Subject: Tracked camera robot for crop plots

Hello,

We inspect and measure trial plots for seed breeders, and we build our own field equipment. Today two people carry a camera pole along the plots. We want a battery-driven tracked robot that drives down the alleys and holds a camera head beside the plants. We need 40 a year, serviced by our own mechanics with ordinary hand tools.

Up to 400 mm above the ground it may be 950 mm wide. Anything that overhangs higher up must pass over a 1.0 m crop while it travels. It also has to go through a 1.2 m gate, and be at most 1.1 m long and 1.5 m high for our vans. Mass: 220 kg at most, with a mean pressure under the tracks below 20 kPa. It should do 4 km/h and climb 15° on rolled soil, in rain, dust and mud.

The cameras look to one side. They must work from 0.65 to 1.05 m above the ground and up to 700 mm from the machine's centre line, and draw back inside the tracks' outer edges. Both motions are powered, at 100 mm/s, with 5 kg at the head. A branch may push the head sideways with 150 N. Between jobs we also want to shift the cameras at least 500 mm along the machine.

It must run 3 hours on one of our 48 V, 30 Ah packs (400 x 180 x 155 mm, 15.5 kg), which one person swaps in the field.

People work beside it. No camera motion may press on anyone with more than 140 N (ISO/TS 15066), a failed drive must not let the head fall, and the robot must stop for a person in its path.

We aim to build each one for €25,000, with tooling spread over the first forty.

Regards,
Field Equipment

# The design

**What 220 kg and a long reach ask for**

I size the drives at the brief's 220 kg, though the mass budget is 170 kg. On a 15° climb, with 0.12 for rolling in soil, the tracks must push 220 × 9.81 × (sin 15° + 0.12 cos 15°) = 809 N. At full reach the camera window stands 821 mm from the mast's middle, so a 150 N branch twists the mast with 150 × 0.821 = 123 N m. I allow 12 kg for boom, head and carriage; with 5 kg of payload the lift holds 17 × 9.81 = 167 N.

**Pushing a camera into a row**

A swinging arm would sweep sideways through the plants. A two-stage telescope would draw in short, but it needs a second set of guides and a second drive stage, which the €25,000 aim argues against. I choose one boom that slides straight through a carriage on a vertical column. Two guide blocks in line take 120 mm and the travel 525, so 700 mm rails are enough. Boom, head and motor are 1,087 mm long together, which passes the gate. The price is a tail on the far side.

The shift along the machine happens only between jobs, so a third powered axis isn't worth its cost. The column's foot slides in two deck slots and is clamped by four M16 bolts. The slots are 736 mm long and the foot 162, which leaves 574 mm.

**Two drives in a narrow hull**

The hull is 486 mm wide, with 107 mm tracks at 647 mm centres; over the hubs that makes 846 mm. In-line gearmotors don't fit. Of 480 mm inside, two 160 mm motors and two 40 mm bearing housings leave 40 mm for each reducer. So each 650 W motor lies along the hull and drives a 30:1 right-angle reducer.

Rated torque is 55 N m at a pitch radius of 121.5 mm: 453 N a track, 905 N for both, against 809. Turning on the spot on hard ground is worse. With 0.6 friction and the weight on the track ends, each track needs about 615 N to slew and 129 N to roll, or 90 N m. The peak is 110.

**Stones in the track**

A stone must not break the overhung drive shaft, so the idler gives way by 15 mm against a 107 N/mm die spring. Caged 18 mm short of its free length, the spring starts at 1.9 kN, just above the 2 × 905 = 1,810 N that a track's peak pull puts on the idler, and ends at 33 × 107 = 3.5 kN. Only 58 N are left for the slack run's own tension, so whether the idler gives at peak pull is to be tested. With a third more for friction in the slide, and 0.9 kN of peak pull in reverse, the sprocket sees 5.6 kN. It sits 72 mm outside the 6207 bearing, and the 6206 lies 43.5 mm further in, so the 6207 carries 5.6 × 115.5 / 43.5 = 14.9 kN of its static 15.3: too close on a guessed friction, which must be measured before release. The C45 shaft sees about 113 MPa at its 30 mm shoulder, and about twice that in the fillet, against a yield of some 300.

Four load rollers a side spread the weight between the wheels. The wheels are open between four spokes so that soil falls out. There is no suspension; at 4 km/h on rolled plots I save its cost.

**A column that keeps soil off its guides**

Guides outside the column would collect mud. I put two 15 mm rails inside an extruded column and lead the carriage out through a 34 mm slot. A 16 mm strip closes the middle, and two 5 mm steel blades pass beside it through brushes. The two blocks on a rail span 169 mm and the stroke is 650, so the rails are 880 long. The 123 N m puts 615 N on each lift block. On the boom's 9 mm guides it is about 810 N a block, against some 4 kN static; the 5 kg payload adds 49 × 0.821 / 0.16 = 250 N sideways.

A 16 × 5 ball screw lifts with 650 N rated, four times the 167 N; at 100 mm/s that takes about 72 W of the motor's 200. The boom's 12 × 4 screw gives 600 N from a 150 W motor. Both motors have safely limited torque for the 140 N rule.

Ball screws run back, and a belt joins motor and lift screw. So the screw has its own 0.6 N m brake, good for 0.6 × 2π / 0.005 = 754 N if the belt breaks. A speed monitor compares screw with motor and closes that brake.

**Battery, wiring and water**

The pack lies on an aluminium tray that slides in from the front like a drawer, up to a floating blind-mate dock. Ribs, tray, pack and straps reach 222 mm above the ground, and the cross members start at 230. This keeps the 15.5 kg pack low, but the belly is only 33 mm up.

One lead feeds the boom through two drag chains that roll at 24.5 mm radius. A round 7.6 mm lead would bend at three diameters. Inside the chains its cores therefore run as two flat ribbons, 3 and 2.4 mm thick, at more than eight thicknesses. The column's supply cables loop inside the deck rails. Rain that enters the slots drains through a spigot and hose at each rail's end.

**Forty a year decides the processes**

At this volume casting and injection tools don't pay. Hull, lid and fenders are laser-cut and bent, and the S235 hull is welded; its lid has 1.5 mm of play a side and shims to take up distortion. Wheels are turned and milled from 6061, the column foot and most carriage pieces milled from it, and shafts turned from C45. Column, boom and deck rails are 6063 extrusions, because a die for each replaces long milling. The tracks need the one large mould: teeth, guide ridge and roller lanes have to match these wheels.

Motors, reducers, ball screws, guides, bearings, brakes, battery, cameras and safety devices are bought.

**Building and servicing**

The hull takes frames, drives and electronics first, then deck rails and lid, then rollers, wheels and tracks. Column and boom are built on benches. The boom comes off with six screws at the blades, two at the arm that holds its socket, and one plug. One jack bolt tensions a track from outside, and draws the idler in to change it with the wheels in place.

**Check against the brief**

*Size.* Width near the ground: met, 846 mm over the hubs. Gate: met, 1,087 mm with the boom centred. Length: met, 968 mm over scanner and towing eyes. Height: met, 1,324 mm. Passing over a 1.0 m crop: met, the head's underside is at 1,124 mm with the lift up.

*Mass and ground.* Mass: to be tested; the budget is 170 kg, and adding up the pieces gives about 193. Mean ground pressure: met, 16.4 kPa even at 220 kg. Speed: the drives give 1.27 m/s or 4.6 km/h; whether the scanners stop it in time from 4 km/h is to be tested. Climb: drive force suffices; grip to be tested. Rain, dust and mud: to be tested, as only brushes close the gaps beside the column's strip, and the column has an open vent.

*Cameras.* Height: met, all three windows cover 0.65 to 1.05 m, as they share 553 to 1,149 mm. Reach: met, 821 mm out and 296 in. Speed and payload: the lift is rated 650 N at 100 mm/s against 167, but the 140 N rule caps it at 12 × 9.81 + 140 = 258 N upward; whether that covers friction and starting is to be tested. The 150 N push: guides hold by calculation; stiffness to be tested. Missed where the blades are clamped to the boom's block: the twist pulls one of them with 123 / 0.025 = 4.9 kN, and its three M6 screws hold about 3 × 10 × 0.15 = 4.5, so dowels in closed holes must carry it. Shift along the machine: met, 574 mm.

*Power.* Three hours allow 1,440 / 3 = 480 W on average, close to what steady driving takes: to be tested. Pack swap: the pack fits, but six hatch screws and four strap nuts make it slow; to be tested.

*People.* The 140 N limit, the brakes and stopping for a person by two laser scanners: to be tested. The lifted 167 N alone exceed 140 N, so the lift's torque limit also keeps it holding at least 40 N on the way down, which leaves 167 − 40 = 127 N to press. The scanners' fields are only as wide as the tracks, so stopping for someone in the way of head or tail is missed: two more scanners must watch the way of the whole boom, ahead and behind, from just above the crop, and stop the tracks. Still to be worked out are a place for the rear one, as the boom sweeps the column's rear face, and a way for their stop signals to the safety relay, as CAN and the mushroom button take all six signal cores of the column's control cable. Whether tall plants trip them is to be tested.

*Service.* Hand tools: missed for the pressed-in bearings, which need a press, so these are stocked with their bearings fitted: rollers, idlers, outer plates, drive housings with their shafts, the lift's ball screw with its brake, and the boom's with its slide. The rest, whose screws take keys and spanners: to be tested.

*Cost.* Not costed: quotes, and the tooling's share, must be added up before release. The single-stage boom, the hand-set column and the lack of casting tools serve it.

*Still open.* The belly clears only 33 mm, and its drain plug 30, so deep ruts will ground it: the buyer must say how deep theirs are, and the hull may have to go up. With the boom lowered, its tail reaches up to 789 mm out on the far side and can hit the next row. So the safety relay must let the tracks run, by a rule not in the model yet, only while the lift monitor reports the lift within 100 mm of its top, with the head's underside at 1,124 − 100 = 1,024 mm or more and the tail higher still; all views from 0.65 to 1.05 m are then taken standing. They also need the far side free: with the head let down inside the 950 mm lane, the tail stands at least 1,087 − 475 = 612 mm out. I have yet to ask whether both suit the trials. The rear scanner sits 72 mm up, so weeds may stop the robot in reverse, and it sticks out beyond the bumper: it needs a higher place and a guard. The column must be pushed at its foot: at 0.18 friction it wedges above 162 / (2 × 0.18) = 450 mm.

The model that follows doesn't have the two added scanners, the blades' dowels or the rule for driving with the lift up yet, and can't be released before they are in.

design.py (build123d, millimetres) builds the pieces and their assembly, and ends with product, the parts list, where each made piece names the folder of its shop programs. Its other words: bodies: what moves as one, the first standing still; joins: how the copies of a body hold; joints: a tree, each at 0 in the pose drawn; stops: copies that meet at the end of a range; couples: gears, screws, belts and cables; rolls: how it runs on the floor; springs: their two ends; cables: drawn only; order: each copy with the way it comes from, and how far; show: about six seconds of the product at work; along: threaded on before the wire is fixed; bends: pressed aside as the other moves; yearly: how many are made in a year; spec: the ratings, loads, sizes and flows of such a product; drives: what moves each axis; tools: tool points with their payload; unit: two parts of one bought reducer or screw. Part 1 of 5:

FILE: design.py
"""Tracked field phenotyping robot: hull on two tracks, lift column, sliding boom and camera head."""

import math
from functools import cache

from build123d import *


PX, NX, PY, NY, PZ, NZ = (1, 0, 0), (-1, 0, 0), (0, 1, 0), (0, -1, 0), (0, 0, 1), (0, 0, -1)
SIDES = (-1, 1)  # left, right
PITCH = {2: 0.4, 3: 0.5, 4: 0.7, 5: 0.8, 6: 1, 8: 1.25, 12: 1.75, 16: 2}
CLEAR = {2: 2.4, 3: 3.4, 4: 4.5, 5: 5.5, 6: 6.6, 8: 9, 12: 13.5, 16: 17.5}
SINK = {3: 6.5, 4: 8, 5: 9.5, 6: 11, 8: 14}  # counterbores for ISO 4762
CLINCH = {4: (5.4, 7.9, 2), 6: (8.7, 11, 4)}  # self-clinching nuts: hole, across, high
RIVET_NUT, standoff_d, hatch_standoff_d = {5: 7, 6: 9}, 4.2, 7.1  # their holes
BEARINGS = {"6207": (35, 72, 17), "6206": (30, 62, 16), "6205": (25, 52, 15), "6002": (15, 32, 9), "6001": (12, 28, 8), "6000": (10, 26, 8), "6900": (10, 22, 6), "608": (8, 22, 7)}


def grid(us, vs):
    return [(u, v) for u in us for v in vs]


def tight(size, by=0.02):
    """The bore that a bearing's outer ring is pressed into (N7)."""
    return BEARINGS[size][1] - by


def pair(u, about=0):
    return (about - u, about + u)


def polar(radius, angles, about=(0, 0)):
    return [(about[0] + radius * math.cos(math.radians(a)), about[1] + radius * math.sin(math.radians(a))) for a in angles]


# ---- Hull. Origin: on the ground under its middle; the switch panel is at -y.
hull_half, hull_end, hull_bottom = 243, 428, 33
side_t, floor_t, floor_bend = 3, 3, 4
hull_in, floor_z, wall_in = hull_half - side_t, hull_bottom + floor_t, hull_end - floor_t
sheet_t = 2  # lid, panel, trays and column cover; bent at a radius of one thickness
edge_break = 0.3  # on the cut edges that a hand meets, where a sheet is too long for the tumbler
rim_play, rim_hole, rim_bottom, rim_top, deck_t = 1.5, 8, 266, 332, 3  # play, holes and shims take up a weldment's errors
rim_half, rim_end, deck_z = hull_half + rim_play + sheet_t, hull_end + rim_play + sheet_t, rim_top + deck_t
gasket_t, gasket_gap, gasket_w = 4.5, 3, 12  # closed-cell foam, squeezed by a third against a hard stop
hull_top = rim_top - sheet_t - gasket_gap
slot_x, slot_w, slot_end = 133, 24, 368
deck_studs = grid(pair(215), (-390, 0, 330))
lid_screws = grid((-330, -110, 110, 330), (275,))  # under the fenders
bar_y, bar_w, bar_h, bar_wall, bar_cap, tube_corner = 400, 60, 40, 3, 3, 4
bar_half = 245 - bar_cap
bar_screws = grid((-200, -70, 70, 200), (bar_y,))
member_ys, member_w, member_h, member_wall = (-385, 55, 385), 40, 20, 3
rib_ys, rib_w, rib_h, rib_wall, rib_half = (-195, 0, 180, 335), 30, 20, 2, 232  # across the belly
rib_top = floor_z + rib_h
rail_w, rail_h, rail_wall, rail_lip, rail_mouth, rail_ledge = 41, 80, 3, 5, 22, 4  # the outer ledges carry the lid's gasket
rail_step, rail_step_zs, rail_corner = 12.5, (50, 57), 9.5  # the inner ledges hold the nut bar 2 under the lips
rail_foot, rail_screw_x, rail_cap_t = 36, 30, 3  # screwed down outside, so that its floor has no hole
rail_end, rail_cap_screws = 396, grid(pair(16), (6, 53.5))
rail_top = rim_top - sheet_t
rail_z = rail_top - rail_h
rail_screws = grid([x + u for x in pair(slot_x) for u in pair(rail_screw_x)], member_ys)
drain_d, drain_wall, drain_l, drain_way = 10, 1, 16, (18, 3.5)  # a spigot at both ends of each deck rail; way: height and depth behind the bumper
hose_d, hose_grip, hose_start, hose_out, clip_start = 14, 0.4, 6, 1.5, 10  # a soft hose leads from it through the hull's wall, and takes up 2 of offset
drain_z = rail_z + rail_wall - drain_wall + drain_d / 2
drains, bilge_at = grid(pair(slot_x), (drain_z,)), (0, -395)
gland_y, gland_z, gland_m, gland_hole, fitting_hole = -70, 280, 20, 20.5, 12.3  # the trunks' glands M20 x 1.5; antenna and bilge plug M12
fender_w, fender_t, fender_top, fender_flat, fender_r, fender_sweep, fender_flange, fender_drop = 142, 3, 288, 371, 100, 80, 365, 22
bumper_z, bumper_h, bumper_half, bumper_t, bumper_end_t, bumper_flat, bumper_round = 216.5, 98, 245, 13, 8, 150, 3
field_w, field_h, field_depth = 280, 78, 3
bumper_screws = grid((-180, 0, 180), (-28, 2))
panel_half, panel_bottom, panel_top, panel_y = 242, 44, 167, -hull_end - gasket_gap - sheet_t
panel_screws = grid((-226, -113, 0, 113, 226), (54, 156))  # flush and black
panel_window_at, panel_window = (0, 104), (420, 82, 8)  # the way to fuses and board
isolator_at, charge_at, key_at, start_at = (-122, 100), (102, 122), (131, 122), (160, 122)
button_ats, lamp_ats = grid((95, 116), (76,)), grid((139, 152, 165, 178), (76,))
knob_d, knob_base, knob_grip, knob_grip_z, knob_h = 62, 11, (58, 15), 4, 27
knob_flutes, knob_flute_d = polar(knob_d / 2 + 2, (45, 90, 135, 225, 270, 315)), 9
knob_room, knob_square, knob_depth, knob_screw_z = (35, 5), 6, 19.5, 15
scanner_at, scanner_out, scanner_screws, scanner_outlet, scanner_sleeve = (-52, 72), 27, grid(pair(11), (0,)), 6, 11
front_scanner_at, antenna_at, tow_eyes = (-165, 200), (170, 170), grid(pair(205), (120,))  # on the front wall; the scanner looks over the eyes, and over weeds and clods
hatch_z, hatch_t, hatch_size, hatch_window, hatch_grip = 140, 4, (274, 200), (238, 174, 3), (160, 130, 8)  # the battery's door; its gasket overlaps the pack
hatch_screws = grid(pair(129), (hatch_z - 81, hatch_z, hatch_z + 81))

# ---- Running gear. Sizes ending in _x are distances from the robot's middle plane.
wheelbase, axle_z, wheel_d, wheel_w, wheel_x = 615, 135, 232, 107, 270
drive_y, idler_y, wheel_out = wheelbase / 2, -wheelbase / 2, wheel_x + wheel_w
track_x = wheel_x + wheel_w / 2
teeth, run_teeth, notch_w, notch_depth = 36, 29, 10.4, 6.2  # round roots
window_in, window_out, window_corner, spoke_w, wheel_hole = 38, 95, 8.5, 26, 28
wheel_recess, mud_way = 30, 5  # the spokes stand back inboard; the guide groove breaks so far into the windows, and soil falls out
carcass, rib, tooth = 12, (17, 14, 7), (8.8, 5.4, 5)  # root, tip, height
ridge_w, ridge_h, ridge_play, lane_w = 12, 9, 1, 49  # the ridge keeps the track on; the teeth leave a smooth lane beside it for the rollers
cord_d, cord_t, cord_w = teeth * wheelbase / run_teeth / math.pi, 1.2, 103  # on the pitch line, with rubber all round
cord_pin, cord_pin_step = 3, 4  # marks of the pins that locate the ply in the mould, on the inboard side
plate_x, plate_t, plate_h, plate_holes, plate_hole, plate_pitch, plate_edge = 380, 12, 165, 5, 50, 120, 1.5
plate_relief, plate_slot = 28, 20.3  # under the hubs
land_w, land_depth, plate_play = 36, 1, 0.3  # round its slot the plate is milled to thickness, and has that play on each face
sleeve_d, stub_d = 20, 16  # the idler's hub clamps a flanged sleeve on its axle, and this slides in the plate
hub_d, hub_l, hub_nose, hub_sunk, hub_x = 42, 30, 1.5, 12, plate_x + plate_t + 1
hub_nose_d, hub_edge = 19, 1
idler_hub_x = plate_x + plate_t + plate_play
frame_t, frame_half, frame_low, frame_high = 8, 375, -95, 95
frame_x = hull_half + frame_t
frame_screws, frame_corner = grid((205,), pair(55)), 70  # at the rear the gibs' screws hold it
frame_windows, frame_window, jack_window = grid(pair(100), (12,)), (154, 118, 25), (60, 44, 8)  # the recoil spring lies in the rear one
housing_x, housing_d, nose_d, nose_x, pilot_d, pilot_l = 200, 116, 82, 267, 70, 3
drive_bolts = polar(50, range(30, 360, 60))
shaft_x, seal_l, seat_d, key_w, key_h, key_l, key_depth = 107.5, 7, 30, 8, 7, 70, 4  # keys DIN 6885 A 8 x 7
key_xs, keyway_to = (152, track_x), seat_d / 2 + 3.3
seal_d, shaft_fillets, sprocket_lead = 42, (1, 2), 2.5  # the fillets at the 6207 and at the sprocket, whose chamfer clears it
journal_x = plate_x + plate_t - 0.5 - BEARINGS["6002"][2]
spacer_d, spacer_t, spacer_sunk = 38, 5, 3  # the wheel spacer's flange clamps the sprocket in a recess of its hub
spacer_x, spacer_recess = wheel_out - spacer_sunk, spacer_d + 1
collar_d, collar_sunk, idler_float = 50, 5, 0.3  # the idler floats on its axle, so that no screw loads its balls
tension, recoil = 6, 15  # the idler's way back to take up stretch, and forward when a stone or packed soil gets into the track
yoke_rear, yoke_half, yoke_t, yoke_flange, yoke_nose, yoke_window = 38, 40, 16, 8, (119.5, 139.5, 13.5, 22), (80, 44, 8.5)  # nose: from, to, half width, height
gib_y, gib_l, gib_out, gib_side, gib_lift, gib_holes, gib_sunk = -275, 150, 68, 0.3, 0.15, grid((-65, 0, 65), (58,)), 8.5
gib_screws = [(gib_y + u, s * v) for s in SIDES for u, v in gib_holes]
lug_y, lug_l, lug_t, lug_screw, lug_sunk = -13, 20, 28, 27, 10
jack_z, jack_l, spring_l = 11, 200, 97  # the spring is caged on the jack bolt, 18 short of its free length: 1.9 kN; the bolt draws the idler in 21 to change a track
spring_y = lug_y - lug_l / 2 - spring_l
thick_washer = (13, 30, 6)  # DIN 7349, for M12
roller_d, roller_w, roller_groove, roller_spigot, roller_collar = 78, 44, ridge_h + 1, 20, (34, 6)  # both rims run on the track's carcass, astride the whole ridge
roller_drop = (wheel_d - roller_d) / 2
roller_ats = grid((-135, -45, 45, 135), (-roller_drop,)) + [(0, roller_drop)]
roller_x = track_x - roller_w / 2
reducer_half, reducer_w, reducer_ratio, motor_key, pinion_screw = 60, 92, 30, 6, 12
track_motor = dict(frame=80, length=160, pilot=70, shaft=19, reach=35, screws=grid(pair(31.8), pair(31.8)))  # 80 frame, bolt circle 90

# ---- Inside the hull
battery_l, battery_w, battery_h, battery_play = 400, 180, 155, 2  # two padded straps clamp it on a tray, which slides in through the hatch like a drawer
battery_y, battery_z = hull_end - battery_l / 2, rib_top + sheet_t
strap_ys, strap_x, strap_w, strap_end = (110, 350), 102, 30, 109
strap_studs, cushion_t, cushion_gap = grid(pair(strap_x), strap_ys), 10, 7  # firm cellular rubber; squeezed so far, each pad presses with about 500 N
drawer_half, drawer_stop, drawer_tongue, drawer_play = 116, 14, (70, -5), 1  # its shoulders stop on the guides; tongue: half width, end
way_t, way_x, way_out, way_stop, way_flare, keeper_t, keeper_in = 2.5, 125, 133, 104, (4, 25), 3, 111  # the tray's guides, and the keepers over its edges
way_screws = grid(pair(way_x), rib_ys[1:])
dock_size, dock_nose, dock_pins = (140, 40, 70), (60, 30, 15), grid(pair(50), (35,))
dock_x, dock_gap, grommet_d, grommet_waist, grommet_bore, grommet_t, ferrule_t = 88, 1, 20, 14, 8, 4, 1.5  # the dock floats 1.5 each way in two grommets
dock_screws = grid(pair(dock_x), rib_ys[1:2])
dock_y, dock_z = battery_y - (battery_l + dock_size[1]) / 2 - dock_gap, rib_top + grommet_t
driver_ats, driver_size, driver_ears = grid(pair(150), (-97,)), (90, 130, 40), grid((0,), pair(73))
chopper_at = (0, driver_ats[0][1])
driver_studs = [(x + u, y + v) for x, y in driver_ats + [chopper_at] for u, v in driver_ears]
mount_h, mount_thread, tray_y, tray_half, tray_w, tray_lip = 15, 6.5, -290, 212, 146, 14
tray_z = floor_z + mount_h + sheet_t
tray_mounts = grid(pair(202), pair(54, tray_y))
fuse_at, fuse_block_at, fuse_ears = (-147, -345), (-50, -345), grid(pair(42), (0,))  # right behind the rear window
contactor_at, block_at, relay_at, converter_at = (-100, -288), (-40, -276), (22, -295), (122, -257)
contactor_ears, block_ears, relay_ears, converter_ears = grid((0,), pair(30)), grid((0,), pair(48)), grid((0,), pair(57)), grid(pair(60), (0,))
board_at, board_size, board_t, board_stand, board_corner = (122, -322), (136, 64), 1.6, 8, 2
board_holes = grid(pair(63), pair(27))
board_z = tray_z + board_stand
headers = dict(stop=(-27, -24), reset=(-6, -24), lamp1=(17, -24), lamp2=(30, -24), lamp3=(43, -24), lamp4=(56, -13),
               key=(9, -11), start=(38, -11), power=(48, 25), computer=(22, 25), drives=(-4, 25), relay=(-38, 25))
shelf_y, shelf_half, shelf_l = (member_ys[1] + member_ys[2]) / 2, 96, member_ys[2] - member_ys[1] + member_w
shelf_z, shelf_lip = rail_z + sheet_t, 12
shelf_screws = grid(pair(80), member_ys[1:])
computer_at, computer_ears, radio_at, radio_ears = (0, 150), grid(pair(83), (0,)), (0, 350), grid(pair(50), (0,))

# ---- Column. Origin: on top of the foot, in the middle of the column's face.
foot_t, shoe_t, foot_half, foot_front, foot_l = 30, 14, 165, -3, 162
column_y, column_z = -295, deck_z + shoe_t + foot_t
foot_mid = foot_front + foot_l / 2
foot_bolt, shoe_in, shoe_out, tongue_w, tongue_h, shoe_screw = 54, 18, 42, rail_mouth - 0.4, 9, (24, 35)
nut_bar = (32, 150, 16)
column_half, column_depth, column_h, column_wall, cap_t = 86, 120, 935, 7, 10
seam_y, lap, groove_ys, groove_w = 54, 10, (68, 82), 3
cover_y, step_y = pair(groove_w / 2, seam_y)  # the seam shows as a third groove
ports, boss_x = grid(pair(76), (76, 110)), 69
cover_screws = grid((cover_y - lap / 2,), (25, 320, 615, 910))
slot_half, strip_w = 17, 16  # 9 between them, for the boom's lead
slot_z0, slot_z1, vent = 49, 889, (36, 442, 121, 4)  # vent: y, z, length, width
nameplate, nameplate_z = (115, 33, 2), 925
heel_t, heel_h = 25, 98
heel_screws, heel_bolts = grid(pair(22), (25, 75)), grid(pair(55), (column_depth + heel_t / 2,))
guide_x, guide_y, guide_z, guide_l, guide_pitch = 50, 107, 50, 880, 60  # HGR15
guide_holes = [20 + guide_pitch * k for k in range(15)]
guide_w, guide_pad, guide_shoulder = 15, (37, 60), 3  # the seats and their shoulders are milled in one clamping
shoulder_x = guide_x - guide_w / 2
screw_y, lift_lead, motor_x = 36, 5, -48
drive_z, drive_t, boss_top, drive_box, belt_set = 30, 10, 49, (-78, 38, 5, 84), 0.5  # the motor shifts so far each way to tension the belt
ear_x, ear_y, ear_screws = 65, 66.5, grid(pair(guide_x), (drive_z + drive_t / 2,))  # the drive plate's ears lie on the rails' seats, astride their shoulders
posts = [(30, screw_y), (28, 76), (-28, 76), (-58, 76)]
retainer_half, retainer_screws = 17.5, grid(pair(13.5), pair(13.5))
retainer_t, retainer_bore, retainer_gap = 4, 22, 0.6  # it clamps the outer rings of a ball screw's locating bearings, which stand so far out of their seat
lift_motor = dict(frame=60, length=130, pilot=50, shaft=14, reach=30, screws=grid(pair(24.75), pair(24.75)))  # 60 frame, bolt circle 70
pulley_z, pulley_d, pulley_flat = 6, 27.9, 0.5  # HTD 3M, 30 teeth
brake_d, brake_l, brake_screws = 48, 14, polar(19, (90, 210, 330))  # on the lift screw itself
buffer_d, buffer_l, buffer_y = 20, 16, 74  # it may give 8 before metal meets
strip_back, strip_crown, strip_round, strip_tongue, strip_z0, strip_screws = 9, -1, 6, 6.8, 29, grid(pair(3.8), (35,))
holder_z, holder_step, holder_half, holder_t, holder_screws = 841, 868, strip_w / 2, 11, grid(pair(4), (7,))  # the blades pass on both sides
strip_top, strip_pin, strip_pin_d, strip_pin_l, strip_pin_in = holder_z - 0.5, grid((0,), (5,)), 4, 16, 10
holder_hole, holder_depth = strip_pin_d + 0.4, strip_pin_l - strip_pin_in + 2
holder_faces = (1, 3)  # how far its lower and upper face stand back
brush_base, brush_hair = (6, 2.2), (12, 1.2)  # width and thickness; brush strips shut the slots of column and boom
post_x, post_t, post_y, post_w, post_tab, guide_sunk = 75, 3, 29, 44, 24, 13  # the drag chain's guide
post_screws = grid((post_x - 14,), pair(12, post_y))
chain_loop_h, chain_t, chain_w, chain_in, chain_end_l, chain_floor, chain_screws = 60, 11, 15, 10, 24, 3.5, pair(6)  # both drag chains, 8.6 x 10 inside
chain_r = (chain_loop_h - chain_t) / 2
lead_d, motor_lead_d, head_lead_d = 7.6, 7, 6  # the one hybrid lead where it lies still, and its two branches in the boom
data_t, power_t = 3, 2.4  # through the chains it runs as two flat ribbons, 6 and 8 wide, which may roll at 7.5 thicknesses
ribbons = ((data_t, "blue", power_t / 2), (power_t, "red", -data_t / 2))  # one on the other: thickness, colour, way out from the chain's middle line
chain_y, chain_zs, chain_loop = 40, (440, 668), 372  # the lift's: its fixed and its moving end, the middle of its loop
junction_z, monitor_z, stop_z, box_ears = 220, 350, 760, grid(pair(52), (0,))  # junction box, lift monitor and emergency stop, on the column's forward face
junction_size, monitor_size, stop_size = (90, 80, 52), (90, 60, 35), (68, 68, 50)
wall_x, wall_hole, stop_hole = 24, 22, 7
trunk_x, trunk_y, trunk_d, trunk_hole, trunk_bend, trunk_way = 25, 154, 6.5, 22, 1, 18  # two cables rise from each deck rail through open notches
trunk_pitch, trunk_plug_pitch = 7.2, 20
foot_drain = (0, 100)

# ---- Carriage, in the column's coordinates
lift_down, lift_up = 550, 100  # at the lower stop, head, boom and motor stay over 120 above the deck and over 100 off the foot (ISO 13854: arm, hand)
carriage_z, carriage_h, carriage_half, carriage_y, carriage_t = 646, 173, 68, 69, 10
stop_post_l = carriage_z - lift_down - buffer_l - drive_z - drive_t
runner_ats, runner_holes = grid(pair(guide_x), (678, 786)), grid(pair(13), pair(13))
spine_half, spine_y, spine_z, nut_half, nut_y, nut_z0, nut_z1 = 10, 51, 652, 20, 12, 770, 798
nut_screws = polar(19, (45, 135, 225, 315))
spine_screws, nut_block_screws = grid((0,), (672, 698, 724)), grid(pair(11), (784,))
blade_t, blade_stock, blade_z0, blade_z1, blade_front, blade_heel = 5, 6, 708, 761, -17, 32  # ground to thickness
blade_screws, blade_pins, pin_d = grid((60,), (685, 738)), grid((60,), (660, 752)), 6  # spring pins, which take up the scatter of drilled holes
blue_screws, blue_pins, pin_slot = grid((-9.5,), (715, 741, 754)), grid((-9.5,), (728,)), 6.1  # the blue block's pin slides into a fork of each blade; screws then clamp the blades to its tongue
tongue_play = 0.1  # on each side, so that the tongue always slides in; the blades spring so far as they are clamped
tongue_half, mortise_w, mortise_top = spine_half - tongue_play, 6.5, 766
lead_x, lead_z, lead_way = (slot_half + strip_w / 2) / 2, 699, 8.4  # where the boom's lead comes out of the column, under the right blade
arm_xs, arm_ys, arm_zs, arm_way_y, arm_web, arm_lug = (6, 142), (-23, -3), (694, 706), -10, 3, (10, 7, 723)  # it is potted in an arm behind the boom; lug: length, width, top
socket_at, socket_t, socket_screws = (132, -13), 2, grid((-19.5,), (711, 719))
flag_z, flag_t, flag_foot, flag_out, flag_half, flag_screws = 803, 1, 18, 24, 13, grid((12,), pair(8))
switch_zs, switch_ears = (flag_z - lift_down - flag_half, flag_z - lift_down + 50, flag_z + lift_up + flag_half), pair(9)  # lower limit, home, upper limit; the flag's edge trips a limit at the range's end
blue_half, blue_front, blue_back, blue_z0, blue_z1, blue_edge = 32, -24, -2, 696, 799, 0.8

# ---- Boom. Origin: on its centre line, in front of the column's middle.
boom_y, boom_z = -55, 728  # in the column's coordinates
boom_left, boom_right, boom_deep, boom_high, boom_front, boom_wall = -224, 590, 30, 35, 9, 4.5
boom_floor, boom_in, boom_groove = -boom_deep + boom_front, boom_high - boom_wall, (11, 10, 4, 5)  # groove: height, mouth, root, depth
reach_out, reach_in, reach_lead, reach_y = 410, 115, 4, 2
boom_land, boom_seat = 1, (14.5, 25)  # the rails' seats are milled so deep, and the land between them is their shoulder
cover_slot, lead_slot = (26.2, 28.5, 3), (-0.8, 6.8, 2)  # in the flanges, for the covers, and for the lead's branches, which are bedded in sealant: from, to, depth
spigot_l, spigot_front, spigot_back, stop_x, bearing_x = 24, boom_floor + boom_land + 0.1, 26.35, 520, 527
spigot_x = boom_left + spigot_l
spigot_screws, block_screws = grid((boom_left + 9,), (-10, 15)), grid((542, 570), (-10,))
boom_gap, boom_cover_xs, boom_cover_z = 5.8, (-210, 540), 21.5  # two covers leave a slot that no finger passes
boom_cover_screws = grid(boom_cover_xs, pair(boom_cover_z))
mini_z, mini_x, mini_l = 19, -190, 700  # MGN9
mini_pitch = 20
mini_holes = [mini_x + mini_pitch * (k + 0.5) for k in range(mini_l // mini_pitch)]
mini_ats, mini_screws = grid(pair(40), pair(mini_z)), grid(pair(8), pair(7.5))
slide_y, slide_t, slide_left, slide_boss, slide_right, slide_half = boom_floor + 10, 5.5, -65, 63, 90, 29.8
boss_y, boss_half, key_hole, key_holes = reach_y + 13, chain_loop_h - chain_t - boom_in, 6, grid((559, 575), (8,))
neck_half, neck_t, neck_root, neck_seat, neck_screws = 29, 10, 23, 3, grid(pair(23.5), (0,))  # it stands on a post, and in a slot of the blue block
neck_y, neck_sunk, post_bore = blue_front - boom_y + neck_seat, 12, 14
reach_nut_screws = polar(16, (60, 120, 240, 300))
stop_ats, stop_d, stop_l = grid((-8,), pair(24.3)), 12, 20  # two buffers at each end, which may give 9.5 before metal meets
boom_chain_y, boom_chain_xs, boom_loop, lead_hole = 18, (127, -17), -96.5, (3, -21)  # its fixed and its moving end, the middle of its loop
boom_chain_zs, lead_in = (chain_t / 2 - boom_in, boss_half + chain_t / 2), (73, 91)  # where the lead crosses the slot
splice_xs, splice_ys, splice_h, splice_screws = (170, 210), (-2, 24), 9.5, grid((180, 200), (11,))  # where it branches
outlet_at, outlet_d, outlet_xs, outlet_w, outlet_notch = (14, -23.5), 8, (548, 577), 9, 560  # the motor's branch leaves through the bearing block and a cover
outlet_depth = spigot_back - outlet_at[0] + outlet_w / 2
flange_half, flange_t, flange_screws = 54, 10, grid(pair(14), pair(18))
reach_motor = dict(frame=90, body=78, length=56, pilot=60, shaft=10, reach=30, screws=grid(pair(38), pair(38)))
adapter_x, adapter_room, bracket_t, shelf_end, shelf_t = -305, 70, 13, -241, 11
shelf_bolts, bracket_screws, head_hole = grid((-290, -256), pair(16)), grid(pair(21), pair(14)), 26

# ---- Head. Origin: on the boom's centre line, at the head's back.
head_x, head_l, head_half, head_z0, head_z1, head_wall, head_front, head_back, head_corner = adapter_x - bracket_t, 93, 35, -83, 64, 4, 6, 6, 14
head_screws = grid(pair(head_half - 5), (head_z0 + 5, head_z1 - 5))
colour_at, thermal_at, range_at = (0, -4), (12, -54), (-17, -58)
bezel_d, colour_glass, thermal_glass, range_glass, glass_t = 45, 37, 32, 14, 2
window_holes = (colour_glass - 3, thermal_glass - 4, range_glass - 3)
camera_x, camera_t, stand_l = -head_back - 50, 3, 50
stands = grid(pair(25), (-30, 44))
colour_ears, thermal_ears, range_ears = polar(19, (90, 270)), polar(16, (45, 225)), polar(10, (90, 270))
hub_box, hub_ears, hub_inlet = (20, 21, 20, 52), grid(pair(12), (44,)), 11


# ---- Features

def on(way, level, points, about=(0, 0)):
    """Places on the plane at that level whose outward normal is way; the points are the other two coordinates."""
    k = [abs(v) for v in way].index(1)
    spots = [[u + about[0], v + about[1]] for u, v in points]
    return [Location(Plane(tuple(p[:k] + [level] + p[k:]), x_dir=PY if k == 0 else PX, z_dir=way)) for p in spots]


def block(x0, x1, y0, y1, z0, z1, mode=Mode.ADD):
    with Locations(((x0 + x1) / 2, (y0 + y1) / 2, (z0 + z1) / 2)):
        Box(abs(x1 - x0), abs(y1 - y0), abs(z1 - z0), mode=mode)


def pad(places, width, height, radius, amount, mode=Mode.ADD):
    """A rounded rectangle raised from each place; a negative amount goes into the work."""
    for place in places:
        with BuildSketch(Plane(place), mode=Mode.PRIVATE) as shape:
            if 2 * radius >= min(width, height):
                SlotOverall(max(width, height), min(width, height), rotation=90 * (height > width))
            else:
                RectangleRounded(width, height, radius)
        extrude(shape.sketch, amount, dir=Plane(place).z_dir, mode=mode)


def pocket(places, width, height, radius, depth):
    pad(places, width, height, radius, -depth, Mode.SUBTRACT)


def pegs(places, d, length):
    with Locations(*places):
        Cylinder(d / 2, length, align=(Align.CENTER, Align.CENTER, Align.MIN))


def holes(places, d, depth):
    with Locations(*places):
        Cylinder(d / 2, depth, align=(Align.CENTER, Align.CENTER, Align.MAX), mode=Mode.SUBTRACT)


def mouths(places, d, outer):
    with Locations(*places):
        Cone(d / 2, outer / 2, (outer - d) / 2, align=(Align.CENTER, Align.CENTER, Align.MAX), mode=Mode.SUBTRACT)


def drill_points(places, d):
    with Locations(*places):
        Cone(0, d / 2, 0.3 * d, align=(Align.CENTER, Align.CENTER, Align.MAX), mode=Mode.SUBTRACT)


def seats(places, d, depth):
    """A bore with its lead-in chamfer."""
    holes(places, d, depth)
    mouths(places, d, d + 1)


def taps(places, m, depth):
    """Blind threads, with the core hole running on past them."""
    holes(places, m, depth)
    holes(places, round(m - PITCH[m], 1), depth + 2 * PITCH[m])


def counterbores(places, m, sunk, depth):
    holes(places, CLEAR[m], depth)
    holes(places, SINK[m], sunk)


def countersinks(places, m, depth):
    holes(places, CLEAR[m], depth)
    mouths(places, CLEAR[m], 2.24 * m)


def outline(plane, points):
    with BuildSketch(plane, mode=Mode.PRIVATE) as shape:
        with BuildLine():
            Polyline(points, close=True)
        make_face()
    return shape.sketch


def folded(plane, points, t, radius):
    """The section of a bent sheet, from the corners of its middle line."""
    with BuildSketch(plane, mode=Mode.PRIVATE) as shape:
        with BuildLine():
            FilletPolyline(points, radius=radius + t / 2)
        trace(line_width=t)
    return shape.sketch


def turned(outside, bore=(), edge=0.5, mode=Mode.ADD):
    """Revolves steps (diameter, from, to) about z, and chamfers their outer corners."""
    inside = bore or [(0, outside[0][1], outside[-1][2])]
    loop = [Vector(d / 2, z) for d, *ends in outside for z in ends] + [Vector(d / 2, z) for d, *ends in inside for z in ends][::-1]
    points = []
    for a, b, c in zip(loop[-1:] + loop, loop, loop[1:] + loop[:1]):
        size = min(edge, 0.3 * (b - a).length, 0.3 * (c - b).length) * (b.X > 0 and (b - a).cross(c - b).Z > 0)
        points += [b + (a - b).normalized() * size, b + (c - b).normalized() * size] if size else [b]
    revolve(outline(Plane.XZ, points), Axis.Z, mode=mode)


def groove(d, outer, z, width):
    turned([(outer, z, z + width)], [(d, z, z + width)], 0, Mode.SUBTRACT)


# ---- Hull

def make_hull_floor():
    y, z = hull_end - floor_t / 2, hull_bottom + floor_t / 2
    with BuildPart() as floor:
        extrude(folded(Plane.YZ, [(-y, hull_top), (-y, z), (y, z), (y, hull_top)], floor_t, floor_bend), hull_in, both=True)
        pocket(on(NY, -hull_end, [panel_window_at]), *panel_window, floor_t)
        holes(on(NY, -hull_end, panel_screws), standoff_d, floor_t)
        holes(on(NY, -hull_end, bumper_screws, (0, bumper_z)), CLEAR[4], floor_t)
        pocket(on(PY, hull_end, [(0, hatch_z)]), *hatch_window, floor_t)
        holes(on(PY, hull_end, hatch_screws), hatch_standoff_d, floor_t)
        holes(on(PY, hull_end, [front_scanner_at]), scanner_sleeve + 0.2, floor_t)
        holes(on(PY, hull_end, scanner_screws, front_scanner_at), CLEAR[4], floor_t)
        holes(on(PY, hull_end, tow_eyes), CLEAR[12], floor_t)
        holes(on(PY, hull_end, [antenna_at]) + on(PZ, floor_z, [bilge_at]), fitting_hole, floor_t)
        holes(on(PY, hull_end, drains) + on(NY, -hull_end, drains), hose_d - hose_grip, floor_t)
        holes(on(PZ, floor_z, driver_studs + tray_mounts), 5, floor_t)
    return floor.part


def make_hull_side():
    """Origin: inner face, between the axles."""
    with BuildPart() as side:
        with BuildSketch(Plane.YZ) as plate:
            with Locations((0, hull_bottom - axle_z)):
                Rectangle(2 * hull_end, hull_top - hull_bottom, align=(Align.CENTER, Align.MIN))
            fillet(plate.vertices().group_by(Axis.Y)[0], floor_bend + floor_t)
        extrude(amount=side_t)
        holes(on(PX, side_t, [(drive_y, 0)]), nose_d + 0.3, side_t)
        holes(on(PX, side_t, drive_bolts, (drive_y, 0)) + on(PX, side_t, frame_screws + gib_screws), CLEAR[8], side_t)
        holes(on(PX, side_t, roller_ats), CLEAR[12], side_t)
        holes(on(PX, side_t, lid_screws, (0, -axle_z)), CLINCH[6][0], side_t)
    return side.part


def make_cross_member():
    with BuildPart() as member:
        pad(on(PX, -hull_in, [(0, -member_h / 2)]), member_w, member_h, tube_corner, 2 * hull_in)
        pocket(on(PX, hull_in, [(0, -member_h / 2)]), member_w - 2 * member_wall, member_h - 2 * member_wall, tube_corner - member_wall, 2 * hull_in)
        holes(on(PZ, 0, [(x, 0) for x, y in rail_screws if y == member_ys[0]]), RIVET_NUT[6], member_wall)
        holes(on(PZ, 0, grid(pair(shelf_screws[-1][0]), (0,))), RIVET_NUT[5], member_wall)
    return member.part


def make_floor_rib():
    with BuildPart() as tube:
        pad(on(PX, -rib_half, [(0, rib_h / 2)]), rib_w, rib_h, tube_corner, 2 * rib_half)
        pocket(on(PX, rib_half, [(0, rib_h / 2)]), rib_w - 2 * rib_wall, rib_h - 2 * rib_wall, tube_corner - rib_wall, 2 * rib_half)
        holes(on(PZ, rib_h, grid(pair(dock_x) + pair(way_x), (0,))), RIVET_NUT[5], rib_wall)
    return tube.part


def make_battery_hatch():
    with BuildPart() as hatch:
        pad(on(PY, 0, [(0, hatch_z)]), *hatch_size, 6, hatch_t)
        holes(on(PY, hatch_t, hatch_screws), CLEAR[4], hatch_t)
    return hatch.part


def make_hatch_gasket():
    with BuildPart() as gasket:
        pad(on(NY, 0, [(0, hatch_z)]), hatch_size[0] - 2, hatch_size[1] - 2, 5, gasket_t)
        pocket(on(PY, 0, [(0, hatch_z)]), *hatch_grip, gasket_t)
        holes(on(PY, 0, hatch_screws), hatch_standoff_d + 0.9, gasket_t)
    return gasket.part


def make_rear_panel():
    with BuildPart() as panel:
        pad(on(NY, 0, [(0, (panel_top + panel_bottom) / 2)]), 2 * panel_half, panel_top - panel_bottom, 3, -sheet_t)
        for points, d in (([isolator_at], 22.3), ([charge_at], 20.3), ([key_at, start_at], 16.2), (button_ats, 12.2), (lamp_ats, 8.2), ([scanner_at], scanner_sleeve + 0.2)):
            holes(on(NY, 0, points), d, sheet_t)
        holes(on(NY, 0, scanner_screws, scanner_at), CLEAR[4], sheet_t)
        countersinks(on(NY, 0, panel_screws), 3, sheet_t)
    return panel.part


def make_panel_gasket():
    with BuildPart() as gasket:
        pad(on(NY, 0, [(0, (panel_top + panel_bottom) / 2)]), 2 * panel_half - 2, panel_top - panel_bottom - 2, 3, -gasket_t)
        pocket(on(NY, 0, [panel_window_at]), *panel_window, gasket_t)
        holes(on(NY, 0, panel_screws), 5, gasket_t)
    return gasket.part


bumper_plan = [(-bumper_half, 0), (-bumper_half, -bumper_end_t), (-bumper_flat, -bumper_t), (bumper_flat, -bumper_t), (bumper_half, -bumper_end_t), (bumper_half, 0)]


def make_bumper():
    with BuildPart() as bumper:
        extrude(outline(Plane.XY, bumper_plan), bumper_h / 2, both=True)
        fillet([e for e in bumper.edges() if e.center().Y < -1 and (abs(e.center().Z) > 1 or abs(e.center().X) > bumper_flat + 1)], bumper_round)
        pocket(on(NY, -bumper_t, [(0, 0)]), field_w, field_h, 3.5, field_depth)
        holes(on(PY, 0, bumper_screws), 5, 7)
        pocket(on(PY, 0, grid(pair(bumper_half), (bumper_h / 2,))), 2 * (bumper_half - slot_x) + hose_d + 6, 2 * drain_way[0], 3.5, drain_way[1])  # the rails drain to the sides
    return bumper.part


def make_rim():
    """Origin: in the middle of its top."""
    x, y, z, drop, bend = rim_half - sheet_t / 2, rim_end - sheet_t / 2, -sheet_t / 2, rim_bottom - rim_top, 2 * sheet_t
    with BuildPart() as rim:
        extrude(folded(Plane.XZ, [(-x, drop), (-x, z), (x, z), (x, drop)], sheet_t, sheet_t), rim_end - bend, both=True)
        extrude(folded(Plane.YZ, [(-y, drop), (-y, z), (y, z), (y, drop)], sheet_t, sheet_t), rim_half - bend, both=True)
        for s in SIDES:
            block(-rim_half, rim_half, s * rim_end, s * (rim_end - sheet_t), drop, -bend - 1)
            block(s * rim_half, s * (rim_half - sheet_t), *pair(rim_end - sheet_t - 0.3), drop, -bend - 1)
            holes(on((s, 0, 0), s * rim_half, lid_screws, (0, -rim_top)), rim_hole, sheet_t)
        pocket(on(PZ, 0, grid(pair(slot_x), (0,))), slot_w, 2 * slot_end, 1, sheet_t)
        holes(on(PZ, 0, deck_studs + bar_screws), CLEAR[5], sheet_t)
    return rim.part


def make_lid_gasket():
    """It lies on the hull's edge and along both sides of the deck rails."""
    x, y, beside = hull_half - 0.5, hull_end - 0.5, rail_w / 2 + gasket_w
    with BuildPart() as gasket:
        pad(on(PZ, 0, [(0, 0)]), 2 * x, 2 * y, 2, -gasket_t)
        for x0, x1 in ((gasket_w - x, -slot_x - beside), (beside - slot_x, slot_x - beside), (slot_x + beside, x - gasket_w)):
            pocket(on(PZ, 0, [((x0 + x1) / 2, 0)]), x1 - x0, 2 * (y - gasket_w), 6, gasket_t)
        pocket(on(PZ, 0, grid(pair(slot_x), (0,))), rail_w + 1, 2 * rail_end, 1, gasket_t)
    return gasket.part


def make_rail_cap():
    """Shuts a deck rail's end, up to the lid's gasket. Origin: on the rail's end, at its underside."""
    top = hull_top - rail_z
    with BuildPart() as cap:
        pad(on(PY, 0, [(0, top / 2)]), rail_w + 2 * rail_ledge, top, 1, rail_cap_t)
        holes(on(PY, rail_cap_t, [(0, drain_z - rail_z)]), drain_d + 0.2, rail_cap_t)
        countersinks(on(PY, rail_cap_t, rail_cap_screws), 3, rail_cap_t)
    return cap.part


def make_drain_tube():
    with BuildPart() as tube:
        turned([(drain_d, 0, drain_l)], [(drain_d - 2 * drain_wall, 0, drain_l)], 0)
    return tube.part


def make_deck():
    with BuildPart() as deck:
        pad(on(PZ, 0, [(0, 0)]), 2 * rim_half, 2 * rim_end, 1.5, deck_t)
        pocket(on(PZ, deck_t, grid(pair(slot_x), (0,))), slot_w, 2 * slot_end, 1, deck_t)
        holes(on(PZ, deck_t, deck_studs), 5, deck_t)
        holes(on(PZ, deck_t, bar_screws), CLEAR[5], deck_t)
    return deck.part


def make_front_bar():
    with BuildPart() as bar:
        pad(on(PX, -bar_half, [(0, bar_h / 2)]), bar_w, bar_h, tube_corner, 2 * bar_half)
        pocket(on(PX, bar_half, [(0, bar_h / 2)]), bar_w - 2 * bar_wall, bar_h - 2 * bar_wall, tube_corner - bar_wall, 2 * bar_half)
        holes(on(NZ, 0, bar_screws, (0, -bar_y)), RIVET_NUT[5], bar_wall)
    return bar.part


def make_fender():
    """Origin: top of the face that lies on the rim."""
    r, z = fender_r - fender_t / 2, -fender_t / 2
    with BuildPart() as fender:
        with BuildSketch(Plane.YZ.offset(2 * fender_t)):
            with BuildLine():
                CenterArc((fender_flat, -fender_r), r, 90 - fender_sweep, fender_sweep)
                Line((fender_flat, z), (-fender_flat, z))
                CenterArc((-fender_flat, -fender_r), r, 90, fender_sweep)
            trace(line_width=fender_t)
        extrude(amount=fender_w - 2 * fender_t, dir=PX)
        extrude(folded(Plane.XZ, [(10, z), (-z, z), (-z, -fender_drop)], fender_t, fender_t), fender_flange, both=True)
        holes(on(NX, 0, lid_screws, (0, -fender_top)), CLEAR[6], fender_t)
    return fender.part


def rail_section():
    half, inner, mouth, ledge = rail_w / 2, rail_w / 2 - rail_wall, rail_mouth / 2, hull_top - rail_z
    z0, z1 = rail_step_zs
    right = [(rail_foot, 0), (rail_foot, rail_wall), (half, rail_wall), (half, ledge - rail_wall), (half + rail_ledge, ledge - rail_wall), (half + rail_ledge, ledge), (half, ledge),
             (half, rail_h), (mouth, rail_h), (mouth, rail_h - rail_lip), (inner, rail_h - rail_lip), (inner, z1), (rail_step, z1), (rail_step, z0), (inner, z0),
             (inner, rail_corner), (rail_step, rail_corner), (rail_step, rail_wall)]
    return outline(Plane.XY, right + [(-x, z) for x, z in right[::-1]])


def make_deck_rail():
    with BuildPart() as rail:
        extrude(Plane.XZ * rail_section(), rail_end, both=True)
        holes(on(NZ, 0, grid(pair(rail_screw_x), member_ys)), CLEAR[6], rail_wall)
        for s in SIDES:
            holes(on((s, 0, 0), s * rail_w / 2, [(gland_y, gland_z - rail_z)]), gland_hole, rail_wall)
            taps(on((0, s, 0), s * rail_end, rail_cap_screws), 3, 8)
    return rail.part


def make_knob():
    """Origin: its back, on the spindle."""
    r = knob_square / 2 + 0.1
    with BuildPart() as knob:
        pegs(on(PZ, 0, [(0, 0)]), knob_d, knob_base)
        fillet(knob.edges().sort_by(Axis.Z)[-1], 6)
        holes(on(PZ, knob_base, knob_flutes), knob_flute_d, knob_base)
        with BuildSketch(Plane.XY.offset(knob_grip_z)):
            SlotOverall(*knob_grip)
        extrude(amount=knob_h - knob_grip_z, taper=5)
        fillet(knob.edges().group_by(Axis.Z)[-1], 3)
        with BuildSketch():  # room for the switch's nut
            Circle(knob_room[0] / 2)
        extrude(amount=knob_room[1], mode=Mode.SUBTRACT)
        with BuildSketch(Plane.YZ):  # the square hole ends in a roof, which prints without support
            Polygon((-r, 0), (r, 0), (r, knob_depth), (0, knob_depth + r), (-r, knob_depth), align=None)
        extrude(amount=r, both=True, mode=Mode.SUBTRACT)
        holes(on(PY, knob_grip[1] / 2, [(0, knob_screw_z)]), 4, knob_grip[1] / 2)  # for the set screw's insert
    return knob.part


# ---- Running gear. Round pieces have z along their axle, pointing outward.

def track_stations():
    radius, step = wheel_d / 2, 360 / teeth
    half = [Location((idler_y + k * wheelbase / run_teeth, radius)) for k in range(run_teeth)]
    half += [Location((drive_y, 0), -k * step) * Location((0, radius)) for k in range(teeth // 2)]
    return half + [Rot(0, 0, 180) * place for place in half]


def wedge(root, tip, start, end):
    return [(-root / 2, start), (root / 2, start), (tip / 2, end), (-tip / 2, end)][:: 1 if end > start else -1]


@cache
def track_cord():
    with BuildPart() as cord:
        with BuildSketch(Plane.XY.offset(-cord_w / 2)):
            SlotCenterToCenter(wheelbase, cord_d + cord_t)
            SlotCenterToCenter(wheelbase, cord_d - cord_t, mode=Mode.SUBTRACT)
        extrude(amount=cord_w)
    return cord.part


def make_track():
    cord = track_cord()
    with BuildPart() as track:
        with BuildSketch():
            SlotCenterToCenter(wheelbase, wheel_d + 2 * carcass)
            SlotCenterToCenter(wheelbase, wheel_d, mode=Mode.SUBTRACT)
            with Locations(*track_stations()):
                Polygon(*wedge(rib[0], rib[1], carcass - 1, carcass + rib[2]), align=None)
        extrude(amount=wheel_w / 2, both=True)
        with BuildSketch(Plane.XY.offset(-wheel_w / 2), Plane.XY.offset(lane_w / 2)):
            with Locations(*track_stations()):
                Polygon(*wedge(tooth[0], tooth[1], 0.5, -tooth[2]), align=None)
        extrude(amount=(wheel_w - lane_w) / 2)
        with BuildSketch():
            SlotCenterToCenter(wheelbase, wheel_d + carcass)
            SlotCenterToCenter(wheelbase, wheel_d - 2 * ridge_h, mode=Mode.SUBTRACT)
        extrude(amount=ridge_w / 2, both=True)
        add(cord, mode=Mode.SUBTRACT)
        pins = [(place * Pos(0, (cord_d - wheel_d) / 2)).position for place in track_stations()[::cord_pin_step]]
        holes(on(NZ, -wheel_w / 2, [(p.X, p.Y) for p in pins]), cord_pin, (wheel_w - cord_w) / 2 + 2)
    return track.part


wheel_groove = (2 * (window_out - mud_way), (wheel_w - ridge_w - ridge_play) / 2, ridge_w + ridge_play)  # root, start, width
notch_r = wheel_d / 2 - notch_depth + notch_w / 2


def end_wheel():
    """Two toothed rings on four spokes, open between them."""
    turned([(wheel_d, 0, wheel_w)], [(wheel_hole, 0, wheel_w)], 0)
    groove(wheel_groove[0], wheel_d + 2, *wheel_groove[1:])
    groove(2 * window_in, 2 * window_out, 0, wheel_recess)
    with BuildSketch(mode=Mode.PRIVATE) as cuts:
        Circle(window_out)
        Circle(window_in, mode=Mode.SUBTRACT)
        with PolarLocations(0, 2, angular_range=180):
            Rectangle(wheel_d, spoke_w, mode=Mode.SUBTRACT)
        fillet(cuts.vertices(), window_corner)
        with PolarLocations(notch_r + notch_w / 2, teeth, 90):
            SlotCenterToCenter(notch_w, notch_w)
    extrude(cuts.sketch, wheel_w, dir=PZ, mode=Mode.SUBTRACT)


def make_sprocket():
    with BuildPart() as wheel:
        end_wheel()
        seats(on(PZ, wheel_w, [(0, 0)]), spacer_recess, spacer_sunk)
        seats(on(PZ, wheel_w - spacer_sunk, [(0, 0)]), seat_d, wheel_w)
        mouths(on(NZ, 0, [(0, 0)]), seat_d, seat_d + 2 * sprocket_lead)
        block(0, keyway_to, -key_w / 2, key_w / 2, 0, wheel_w, Mode.SUBTRACT)
    return wheel.part


def make_idler():
    outer, width = tight("6205"), BEARINGS["6205"][2]
    faces = on(PZ, wheel_w, [(0, 0)]) + on(NZ, 0, [(0, 0)])
    with BuildPart() as wheel:
        end_wheel()
        seats(faces, outer, width)
        holes(faces, 45, width + 2)
    return wheel.part


def make_outer_plate():
    slot_at, travel = [(idler_y + (recoil - tension) / 2, 0)], tension + recoil
    with BuildPart() as plate:
        with BuildSketch():
            SlotCenterToCenter(wheelbase, plate_h)
        extrude(amount=plate_t)
        chamfer(plate.edges().group_by(Axis.Z)[-1], plate_edge)
        seats(on(PZ, plate_t, [((k - plate_holes // 2) * plate_pitch, 0) for k in range(plate_holes)]), plate_hole, plate_t)
        seats(on(PZ, plate_t, [(drive_y, 0)]), tight("6002"), plate_x + plate_t - journal_x)
        holes(on(PZ, plate_t, [(drive_y, 0)]), plate_relief, plate_t)
        pocket(on(PZ, plate_t, slot_at), sleeve_d + 0.2 + travel, plate_slot, plate_slot, plate_t)
        pocket(on(NZ, 0, slot_at), land_w + travel, land_w, land_w, land_depth)
    return plate.part


def make_hub():
    """Its nose and the screw's seat bear with their whole faces."""
    face = on(PZ, hub_l, [(0, 0)])
    with BuildPart() as hub:
        turned([(hub_d, 0, hub_l)], edge=hub_edge)
        pegs(on(NZ, 0, [(0, 0)]), hub_nose_d, hub_nose)
        counterbores(face, 8, hub_sunk, hub_l + hub_nose)
        mouths(face, SINK[8], SINK[8] + 2 * hub_edge)
        mouths(on(NZ, -hub_nose, [(0, 0)]), CLEAR[8], CLEAR[8] + 2 * hub_edge)
    return hub.part

def make_track_frame():
    """Origin: on the hull's side, between the axles."""
    with BuildPart() as frame:
        pad(on(PX, 0, [(0, (frame_low + frame_high) / 2)]), 2 * frame_half, frame_high - frame_low, frame_corner, frame_t)
        pocket(on(PX, frame_t, frame_windows), *frame_window, frame_t)
        pocket(on(PX, frame_t, [(lug_y + (lug_l + jack_window[0]) / 2, 0)]), *jack_window, frame_t)  # room for the spanner
        holes(on(PX, frame_t, [(drive_y, 0)]), nose_d + 0.3, frame_t)
        holes(on(PX, frame_t, drive_bolts, (drive_y, 0)) + on(PX, frame_t, frame_screws + gib_screws), CLEAR[8], frame_t)
        holes(on(PX, frame_t, roller_ats), roller_spigot + 0.2, frame_t)
        holes(on(PX, frame_t, grid((lug_y,), pair(lug_screw))), 8, frame_t)
    return frame.part


back_seat, drive_seat = housing_x + BEARINGS["6206"][2], nose_x - seal_l - BEARINGS["6207"][2]  # the shoulders of the two bearings


def make_bearing_housing():
    flange, end, back, front = [x - housing_x for x in (hull_in, nose_x, back_seat, drive_seat)]
    with BuildPart() as housing:
        turned([(pilot_d - 0.05, -pilot_l, 0), (housing_d, 0, flange), (nose_d, flange, end)], [(tight("6206"), -pilot_l, back), (56, back, front), (tight("6207"), front, end)])
        holes(on(PZ, flange, drive_bolts), CLEAR[8], flange)
    return housing.part


shaft_steps = [(25, shaft_x, housing_x), (30.01, housing_x, back_seat + 1), (35.01, back_seat + 1, nose_x - seal_l), (seal_d, nose_x - seal_l, wheel_x),
               (seat_d - 0.02, wheel_x, spacer_x - 0.5), (14.99, spacer_x - 0.5, plate_x + plate_t - 1)]
keyed_ds = (shaft_steps[0][0], shaft_steps[4][0])


def make_drive_shaft():
    with BuildPart() as shaft:
        turned([(d, a - shaft_x, b - shaft_x) for d, a, b in shaft_steps])
        for x, radius in zip((nose_x - seal_l, wheel_x), shaft_fillets):
            fillet(shaft.edges().filter_by(GeomType.CIRCLE).filter_by_position(Axis.Z, *pair(0.1, x - shaft_x)).sort_by(SortBy.RADIUS)[0], radius)
        for x, d in zip(key_xs, keyed_ds):
            pocket(on(PX, d / 2, [(0, x - shaft_x)]), key_w, key_l, key_w, key_depth)
        taps(on(PZ, shaft_steps[-1][2] - shaft_x, [(0, 0)]) + on(NZ, 0, [(0, 0)]), 8, 19)
    return shaft.part


def make_bearing_spacer():
    length = drive_seat - back_seat
    with BuildPart() as spacer:
        turned([(40, 0, length)], [(35.2, 0, length)], 0.3)
    return spacer.part


def make_wheel_spacer():
    length = journal_x - spacer_x
    with BuildPart() as spacer:
        turned([(spacer_d, 0, spacer_t), (20, spacer_t, length)], [(15.1, 0, length)], 0.3)
    return spacer.part


def make_idler_slide():
    """Origin: on the track frame, under the idler's axle; x runs forward."""
    start, end, half, high = yoke_nose
    with BuildPart() as slide:
        block(-yoke_rear, end, *pair(yoke_half + yoke_flange), 0, yoke_flange)
        block(-yoke_rear, end, -yoke_half, yoke_half, 0, yoke_t)
        block(start, end, -half, half, 0, high)
        pocket(on(PZ, yoke_t, [(start - yoke_window[0] / 2, 0)]), *yoke_window, yoke_t)
        seats(on(PZ, yoke_t, [(0, 0)]), collar_d + 0.1, collar_sunk)
        countersinks(on(NZ, 0, [(0, 0)]), 12, yoke_t)
        holes(on(PX, end, [(0, jack_z)]), 12, end - start)
    return slide.part


def make_gib():
    """Origin: on the track frame, on the slide's middle line."""
    with BuildPart() as gib:
        block(*pair(gib_l / 2), yoke_half + gib_side, gib_out, 0, yoke_t)
        block(*pair(gib_l / 2), 0, yoke_half + yoke_flange + gib_side, 0, yoke_flange + gib_lift, Mode.SUBTRACT)
        counterbores(on(PZ, yoke_t, gib_holes), 8, gib_sunk, yoke_t)
    return gib.part


def make_idler_axle():
    """Origin: on the track frame."""
    start, collar, seat, end = yoke_t - collar_sunk, yoke_t + 1.5, wheel_x - idler_float - frame_x, idler_hub_x - hub_nose - 0.5 - frame_x
    with BuildPart() as axle:
        turned([(collar_d, start, collar), (32, collar, seat), (24.99, seat, wheel_out - frame_x), (stub_d, wheel_out - frame_x, end)])
        taps(on(NZ, start, [(0, 0)]), 12, 22)
        taps(on(PZ, end, [(0, 0)]), 8, 19)
    return axle.part


def make_idler_spacer():
    flange, length = plate_x + land_depth - plate_play - wheel_out, idler_hub_x - hub_nose - wheel_out
    with BuildPart() as spacer:
        turned([(33, 0, flange), (sleeve_d, flange, length)], [(stub_d + 0.1, 0, length)], 0.3)
    return spacer.part


def make_tension_lug():
    with BuildPart() as lug:
        block(*pair(lug_l / 2), *pair(lug_screw + 10), 0, lug_t)
        counterbores(on(PZ, lug_t, grid((0,), pair(lug_screw))), 8, lug_sunk, lug_t)
        holes(on(PX, lug_l / 2, [(0, jack_z)]), 13, lug_l)
    return lug.part


axle_groove = (14.3, roller_x + roller_w + 0.2 - frame_x, 1.1)  # DIN 471


def make_roller_axle():
    seat, (collar, collar_l) = roller_x - frame_x, roller_collar
    with BuildPart() as axle:
        turned([(roller_spigot, 1 - frame_t, 0), (collar, 0, collar_l), (24, collar_l, seat - 2.5), (20, seat - 2.5, seat), (14.99, seat, seat + roller_w + 3.5)])
        groove(axle_groove[0], 17, *axle_groove[1:])
        taps(on(NZ, 1 - frame_t, [(0, 0)]), 12, 28)
    return axle.part


def make_roller():
    outer, width = tight("6002", 0.09), BEARINGS["6002"][2]  # shoulders and circlip keep the bearings, should the fit ease in the sun
    with BuildPart() as roller:
        turned([(roller_d, 0, roller_w)], [(outer, 0, width), (28, width, roller_w - width), (outer, roller_w - width, roller_w)])
        groove(roller_d - 2 * roller_groove, roller_d + 2, (roller_w - wheel_groove[2]) / 2, wheel_groove[2])
    return roller.part


# ---- Inside the hull

def make_battery_tray():
    (half, rear), front = drawer_tongue, wall_in - 2
    right = [(half, rear), (half, drawer_stop), (drawer_half, drawer_stop), (drawer_half, front)]
    with BuildPart() as tray:
        with BuildSketch() as shape:
            Polygon(*right, *[(-x, y) for x, y in right[::-1]], align=None)
            fillet(shape.vertices(), 4)
        extrude(amount=sheet_t)
        holes(on(PZ, sheet_t, strap_studs), 5, sheet_t)
    return tray.part


def make_tray_guide():
    """Origin: in the middle of its thickness; it is turned over for the left side."""
    inner, rear, front = drawer_half + drawer_play, rib_ys[1] - rib_w / 2, wall_in - 5
    with BuildPart() as guide:
        with BuildSketch() as shape:
            Polygon((way_stop, rear), (way_out, rear), (way_out, front), (inner + way_flare[0], front), (inner, front - way_flare[1]), (inner, drawer_stop), (way_stop, drawer_stop), align=None)
            fillet(shape.vertices(), 1.5)
        extrude(amount=way_t / 2, both=True)
        holes(on(PZ, way_t / 2, grid((way_x,), rib_ys[1:])), CLEAR[5], way_t)
    return guide.part


def make_tray_keeper():
    """Origin: in the middle of its thickness; it is turned over for the left side."""
    rear, front = rib_ys[1] - 10, rib_ys[-1] + 10
    with BuildPart() as keeper:
        pad(on(PZ, -keeper_t / 2, [((keeper_in + way_out) / 2, (rear + front) / 2)]), way_out - keeper_in, front - rear, 3, keeper_t)
        holes(on(PZ, keeper_t / 2, grid((way_x,), rib_ys[1:])), CLEAR[5], keeper_t)
    return keeper.part


strap_side, strap_top = battery_w / 2 + battery_play + sheet_t / 2, battery_h + cushion_gap + sheet_t / 2  # on its middle line


def make_battery_strap():
    right = [(strap_side, strap_top), (strap_side, sheet_t / 2), (strap_end, sheet_t / 2)]
    with BuildPart() as strap:
        extrude(folded(Plane.XZ, [(-u, v) for u, v in right[::-1]] + right, sheet_t, sheet_t), strap_w / 2, both=True)
        holes(on(PZ, sheet_t, grid(pair(strap_x), (0,))), CLEAR[5], sheet_t)
    return strap.part


def make_strap_pad():
    with BuildPart() as cushion:
        pad(on(PZ, 0, [(0, 0)]), battery_w - 10, strap_w, 2, -cushion_t)
    return cushion.part


tray_units = [(fuse_at, fuse_ears), (fuse_block_at, fuse_ears), (contactor_at, contactor_ears), (block_at, block_ears), (relay_at, relay_ears), (converter_at, converter_ears)]
shelf_units = [(computer_at, computer_ears), (radio_at, radio_ears)]


def ears(units):
    return [(x + u, y + v) for (x, y), points in units for u, v in points]


def make_power_tray():
    y, z = tray_w / 2 - sheet_t / 2, -sheet_t / 2
    with BuildPart() as tray:
        extrude(folded(Plane.YZ, [(-y, -tray_lip), (-y, z), (y, z), (y, -tray_lip)], sheet_t, sheet_t), tray_half, both=True)
        holes(on(PZ, 0, tray_mounts, (0, -tray_y)), CLEAR[5], sheet_t)
        holes(on(PZ, 0, ears(tray_units), (0, -tray_y)), CLINCH[4][0], sheet_t)
        holes(on(PZ, 0, ears([(board_at, board_holes)]), (0, -tray_y)), standoff_d, sheet_t)
    return tray.part


def make_control_shelf():
    x, z = shelf_half - sheet_t / 2, -sheet_t / 2
    with BuildPart() as shelf:
        extrude(folded(Plane.XZ, [(-x, shelf_lip), (-x, z), (x, z), (x, shelf_lip)], sheet_t, sheet_t), shelf_l / 2, both=True)
        holes(on(PZ, 0, shelf_screws, (0, -shelf_y)), CLEAR[5], sheet_t)
        holes(on(PZ, 0, ears(shelf_units), (0, -shelf_y)), CLINCH[4][0], sheet_t)
    return shelf.part


def make_controller_board():
    with BuildPart() as board:
        pad(on(PZ, 0, [(0, 0)]), *board_size, board_corner, board_t)
        holes(on(PZ, board_t, board_holes), 3.2, board_t)
    return board.part


# ---- Column

foot_bolts = grid(pair(slot_x), pair(foot_bolt, foot_mid))
shoe_screws = grid(pair(slot_x + shoe_screw[0]), pair(shoe_screw[1], foot_mid))
